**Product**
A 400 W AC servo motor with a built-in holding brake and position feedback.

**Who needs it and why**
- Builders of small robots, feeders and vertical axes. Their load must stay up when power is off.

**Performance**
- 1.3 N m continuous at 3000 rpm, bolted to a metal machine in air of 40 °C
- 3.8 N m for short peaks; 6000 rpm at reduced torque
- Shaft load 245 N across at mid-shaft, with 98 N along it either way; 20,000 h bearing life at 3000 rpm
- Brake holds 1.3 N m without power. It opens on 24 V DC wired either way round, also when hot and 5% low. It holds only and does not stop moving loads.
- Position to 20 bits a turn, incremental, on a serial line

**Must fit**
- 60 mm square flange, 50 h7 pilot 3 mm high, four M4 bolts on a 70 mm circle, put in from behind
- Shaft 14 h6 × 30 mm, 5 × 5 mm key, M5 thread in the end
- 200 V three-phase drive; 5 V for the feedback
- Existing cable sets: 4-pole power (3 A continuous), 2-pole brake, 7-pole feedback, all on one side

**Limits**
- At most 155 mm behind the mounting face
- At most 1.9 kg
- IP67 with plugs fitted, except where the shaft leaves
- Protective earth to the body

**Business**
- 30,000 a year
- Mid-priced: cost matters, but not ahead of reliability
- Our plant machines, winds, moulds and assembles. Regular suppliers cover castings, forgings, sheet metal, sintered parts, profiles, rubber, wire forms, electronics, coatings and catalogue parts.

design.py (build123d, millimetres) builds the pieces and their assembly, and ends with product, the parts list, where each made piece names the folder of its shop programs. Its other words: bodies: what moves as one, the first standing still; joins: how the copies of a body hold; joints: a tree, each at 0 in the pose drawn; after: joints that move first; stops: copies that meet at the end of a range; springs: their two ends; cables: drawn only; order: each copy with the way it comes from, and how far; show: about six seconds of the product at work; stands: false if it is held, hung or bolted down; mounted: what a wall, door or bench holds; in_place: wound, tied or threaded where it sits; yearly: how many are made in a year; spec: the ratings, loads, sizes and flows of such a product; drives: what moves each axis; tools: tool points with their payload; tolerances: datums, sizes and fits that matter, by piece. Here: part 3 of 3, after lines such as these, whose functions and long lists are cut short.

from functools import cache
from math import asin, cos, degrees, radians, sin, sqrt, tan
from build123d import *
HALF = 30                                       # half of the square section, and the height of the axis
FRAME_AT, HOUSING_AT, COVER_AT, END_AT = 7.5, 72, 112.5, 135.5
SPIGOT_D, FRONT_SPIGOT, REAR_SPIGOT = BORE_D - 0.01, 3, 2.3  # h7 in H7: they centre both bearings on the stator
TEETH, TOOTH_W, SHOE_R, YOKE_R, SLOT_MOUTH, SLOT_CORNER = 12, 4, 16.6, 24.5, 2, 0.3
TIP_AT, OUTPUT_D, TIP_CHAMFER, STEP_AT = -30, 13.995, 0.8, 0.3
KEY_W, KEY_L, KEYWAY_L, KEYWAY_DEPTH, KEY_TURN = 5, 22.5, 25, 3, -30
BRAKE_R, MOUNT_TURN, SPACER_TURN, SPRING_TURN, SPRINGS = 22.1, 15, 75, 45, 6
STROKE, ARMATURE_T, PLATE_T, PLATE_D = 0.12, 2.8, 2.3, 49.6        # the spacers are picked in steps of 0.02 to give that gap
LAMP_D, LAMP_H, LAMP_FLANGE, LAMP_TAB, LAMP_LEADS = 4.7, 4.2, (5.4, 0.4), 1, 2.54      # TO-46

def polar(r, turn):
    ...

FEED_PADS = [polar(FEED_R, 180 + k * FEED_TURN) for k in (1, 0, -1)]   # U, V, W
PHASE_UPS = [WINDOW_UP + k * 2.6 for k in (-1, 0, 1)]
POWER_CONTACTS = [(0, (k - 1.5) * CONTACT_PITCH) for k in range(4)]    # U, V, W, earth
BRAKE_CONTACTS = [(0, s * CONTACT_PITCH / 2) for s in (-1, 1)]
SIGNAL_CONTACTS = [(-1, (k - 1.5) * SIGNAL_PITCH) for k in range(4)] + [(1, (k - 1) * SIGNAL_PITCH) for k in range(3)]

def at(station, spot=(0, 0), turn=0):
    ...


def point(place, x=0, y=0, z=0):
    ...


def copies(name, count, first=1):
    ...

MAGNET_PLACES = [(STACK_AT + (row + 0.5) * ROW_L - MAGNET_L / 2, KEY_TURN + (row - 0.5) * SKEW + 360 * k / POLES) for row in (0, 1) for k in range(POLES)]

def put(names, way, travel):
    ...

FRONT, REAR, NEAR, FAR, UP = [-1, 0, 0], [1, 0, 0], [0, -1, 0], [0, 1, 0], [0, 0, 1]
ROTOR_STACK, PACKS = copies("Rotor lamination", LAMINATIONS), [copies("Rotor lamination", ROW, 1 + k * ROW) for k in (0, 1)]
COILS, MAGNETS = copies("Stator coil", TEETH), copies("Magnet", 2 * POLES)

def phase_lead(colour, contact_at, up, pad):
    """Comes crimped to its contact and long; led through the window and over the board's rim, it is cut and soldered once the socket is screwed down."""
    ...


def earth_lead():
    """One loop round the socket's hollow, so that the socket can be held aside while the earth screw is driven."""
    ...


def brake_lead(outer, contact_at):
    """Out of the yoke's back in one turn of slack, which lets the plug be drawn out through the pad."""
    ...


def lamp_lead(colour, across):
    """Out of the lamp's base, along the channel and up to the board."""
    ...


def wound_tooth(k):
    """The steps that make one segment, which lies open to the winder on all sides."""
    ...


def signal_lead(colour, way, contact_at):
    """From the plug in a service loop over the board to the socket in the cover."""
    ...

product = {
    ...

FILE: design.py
    # Supply rails, all from the drive's cabinet, which also holds the fuses, the overload trip and the stop circuit (torque off, brake relay drops out):
    #   200 V three-phase, 2.6 A rated and 8.6 A for the moments that the drive's I2t trip allows, which contacts and leads bear as the thinner winding does:
    #     power socket U, V, W, three 0.34 mm2 leads, connection board, twelve coils in star
    #   protective earth: fourth contact of the power socket, a lead of its own, ring terminal and lock washer under an M3 screw on the frame's bare seat
    #   24 V DC, 0.38 A, switched by the drive's brake relay: brake socket, plug, two leads, brake coil
    #   5 V DC, 0.1 A: encoder socket, five leads (5 V, 0 V, data pair, shield), plug, encoder board; two leads from there to the lamp
    "cables": [
        *[phase_lead(*wire) for wire in zip(("red", "white", "black"), POWER_CONTACTS, PHASE_UPS, FEED_PADS)], earth_lead(),
        brake_lead(1, BRAKE_CONTACTS[0]), brake_lead(0, BRAKE_CONTACTS[1]),
        lamp_lead("black", LAMP_LEADS / 2), lamp_lead("red", -LAMP_LEADS / 2),
        *[signal_lead(colour, way, SIGNAL_CONTACTS[k]) for way, (colour, k) in enumerate((("red", 0), ("black", 4), ("blue", 5), ("purple", 6), ("grey", 3)))],
    ],
    "order": [
        put("Stator frame-1", UP, 70),
        put("Stator dowel-1", NEAR, 10),
        *[wound_tooth(k) for k in range(TEETH)],
        # A chuck closes the wound segments to a ring and holds them until the hot frame has shrunk on
        {"group": "stator", "steps": [*[put(f"@tooth {k + 1}", REAR, 55) for k in range(TEETH)], put("Connection board-1", REAR, 5)]},
        put("@stator", FRONT, 70),
        # The socket's leads are fed through the window first, and soldered to the board from the frame's open end
        put("Earth terminal-1", NEAR, 10), put("Earth washer-1", NEAR, 10), put("Earth screw-1", NEAR, 10), put("Power gasket-1", NEAR, 10),
        put(["Power socket-1", *copies("Power contact", 4)], NEAR, 15), put(copies("Power socket screw", 2), NEAR, 15),
        {"put": ["Front potting-1", "Rear potting-1"], "in_place": "poured"},
        *[{"group": f"pack {k + 1}", "steps": [put(name, REAR, 5) for name in pack]} for k, pack in enumerate(PACKS)],
        {"group": "rotor", "steps": [
            put("Shaft-1", UP, 30), put("Balance ring-1", REAR, 105), put("@pack 1", REAR, 105), put("@pack 2", REAR, 85), put("Balance ring-2", REAR, 65),
            *[put(name, [0, *polar(1, turn)], 10) for name, (z, turn) in zip(MAGNETS, MAGNET_PLACES)],
            {"put": ["Magnet binding-1"], "in_place": "wound"},
            put("Brake hub-1", REAR, 55)]},
        {"group": "front end", "steps": [
            put("Front flange-1", UP, 70),
            put(["Front bearing outer ring-1", "Front bearing inner ring-1"], REAR, 20), put("Bore retaining ring-1", REAR, 10),
            put("@rotor", REAR, 55),            # against a sleeve that bears on the inner ring through the throat
            put("Shaft retaining ring-1", FRONT, 35),
            put("Oil seal-1", FRONT, 35),       # over a thin sleeve that covers the keyway's edges
            put("Frame seal-1", REAR, 120)]},
        put("@front end", FRONT, 120), put(copies("Flange screw", 4), FRONT, 20),
        {"group": "brake", "steps": [
            put("Brake yoke-1", UP, 60),
            {"group": "brake winding", "steps": [put("Bobbin-1", UP, 40), {"put": ["Brake coil-1"], "in_place": "wound"}]},
            put("@brake winding", FRONT, 15), put(copies("Brake spring", SPRINGS), FRONT, 15), put("Armature-1", FRONT, 10), put(copies("Spacer", 3), FRONT, 10),
            {"group": "lined disc", "steps": [put("Friction disc-1", UP, 45), put("Friction lining-1", FRONT, 5), put("Friction lining-2", REAR, 5)]},
            put("@lined disc", FRONT, 10),      # centred on a mandrel until the springs clamp it
            put("Brake plate-1", FRONT, 10), put(copies("Plate screw", 3), FRONT, 15)]},
        # The brake goes onto its hub by hand and in sight; then the rear bearing is pressed on by its inner ring, and the housing slides over both without force.
        # For that press the shaft's bare tip stands on the anvil and the frame is only guided, so that no force passes the front bearing
        put("@brake", REAR, 55), put(["Rear bearing outer ring-1", "Rear bearing inner ring-1"], REAR, 25),
        {"group": "rear end", "steps": [put("Brake housing-1", UP, 70), put("Wave washer-1", FRONT, 45), put("Creep ring-1", FRONT, 40), put("Frame seal-2", FRONT, 10)]},
        put("@rear end", REAR, 55), put(copies("Tie screw", 4), REAR, 55),
        put(copies("Yoke screw", 3), REAR, 20),     # the shut brake turns with the shaft, which brings its threads under the holes
        put("Brake socket seal-1", NEAR, 10),
        {"group": "brake inlet", "steps": [put(["Brake socket-1", *copies("Brake contact", 2)], UP, 20), put("Brake plug-1", FAR, 5)]},
        put("@brake inlet", NEAR, 15), put(copies("Brake socket screw", 2), NEAR, 15),
        put("Encoder carrier-1", REAR, 15), put("Encoder lamp-1", REAR, 15),
        # A gauge on the carrier's bosses sets the hub's height, and so the read gap, whatever the lengths of the housings
        put("Disc hub-1", REAR, 15), put("Hub screw-1", [0, *polar(1, KEY_TURN)], 35),
        # With its index toward the hub's screw, the disc is centred on the turning shaft under a camera, to 0.003 (0.7 minutes of arc), and its glue is cured by light
        put("Code disc-1", REAR, 5),
        {"group": "reader", "steps": [put("Encoder board-1", UP, 50), put("Encoder receiver-1", FRONT, 5), put("Encoder header-1", REAR, 5)]},
        put("@reader", REAR, 10), put(copies("Board screw", 3), REAR, 20), put("Encoder plug-1", FAR, 10), put("Cover gasket-1", REAR, 20),
        # Direct current from U to V and W then pulls the rotor to its electrical zero, and the few degrees by which the disc is off are stored in the board's memory
        {"group": "cover", "steps": [put("Encoder cover-1", UP, 70), put(copies("Insert", 4), NEAR, 10), put(["Encoder socket-1", *copies("Encoder contact", 7)], NEAR, 15),
                                     put("Lid screw-1", REAR, 10)]},
        put("@cover", REAR, 25), put(copies("Cover screw", 4), REAR, 30),
        put("Key-1", [0, *polar(1, KEY_TURN)], 10), put("Warning label-1", UP, 5), put("Rating label-1", FAR, 5),
    ],
    "show": [
        {"move": {"brake": STROKE}, "seconds": 0.4},
        {"move": {"shaft": 180}, "seconds": 1}, {"move": {"shaft": 90}, "seconds": 0.7},
        {"move": {"shaft": 1170}, "seconds": 2, "steady": True}, {"move": {"shaft": 720}, "seconds": 1.5},
        {"move": {"brake": 0}, "seconds": 0.4},
    ],
    "stands": False,
    "mounted": ["Front flange-1"],
    "tolerances": {name: {"features": [{"at": [SPIGOT_D / 2, 0, z], "size": "h7"}]}
                   for name, z in (("Front flange", FRAME_AT + FRONT_SPIGOT / 2), ("Brake housing", -REAR_SPIGOT / 2))},
    "spec": {
        "size": [END_AT - TIP_AT, None, 2 * HALF], "grams": 1700, "volts": 200, "watts": 400, "ip": 67,      # except where the shaft leaves, and at open sockets
        "mates": [["Front flange-1", "PCD 70"], ["Shaft-1", "M5"]],
        "loads": [{"on": "Shaft-1", "newtons": 245, "way": [0, 0, -1], "at": point(at(TIP_AT / 2))}, {"on": "Shaft-1", "newtons": 98, "way": REAR, "at": point(at(TIP_AT))},
                  {"joint": "shaft", "newton_metres": 3.8}],
    },
}
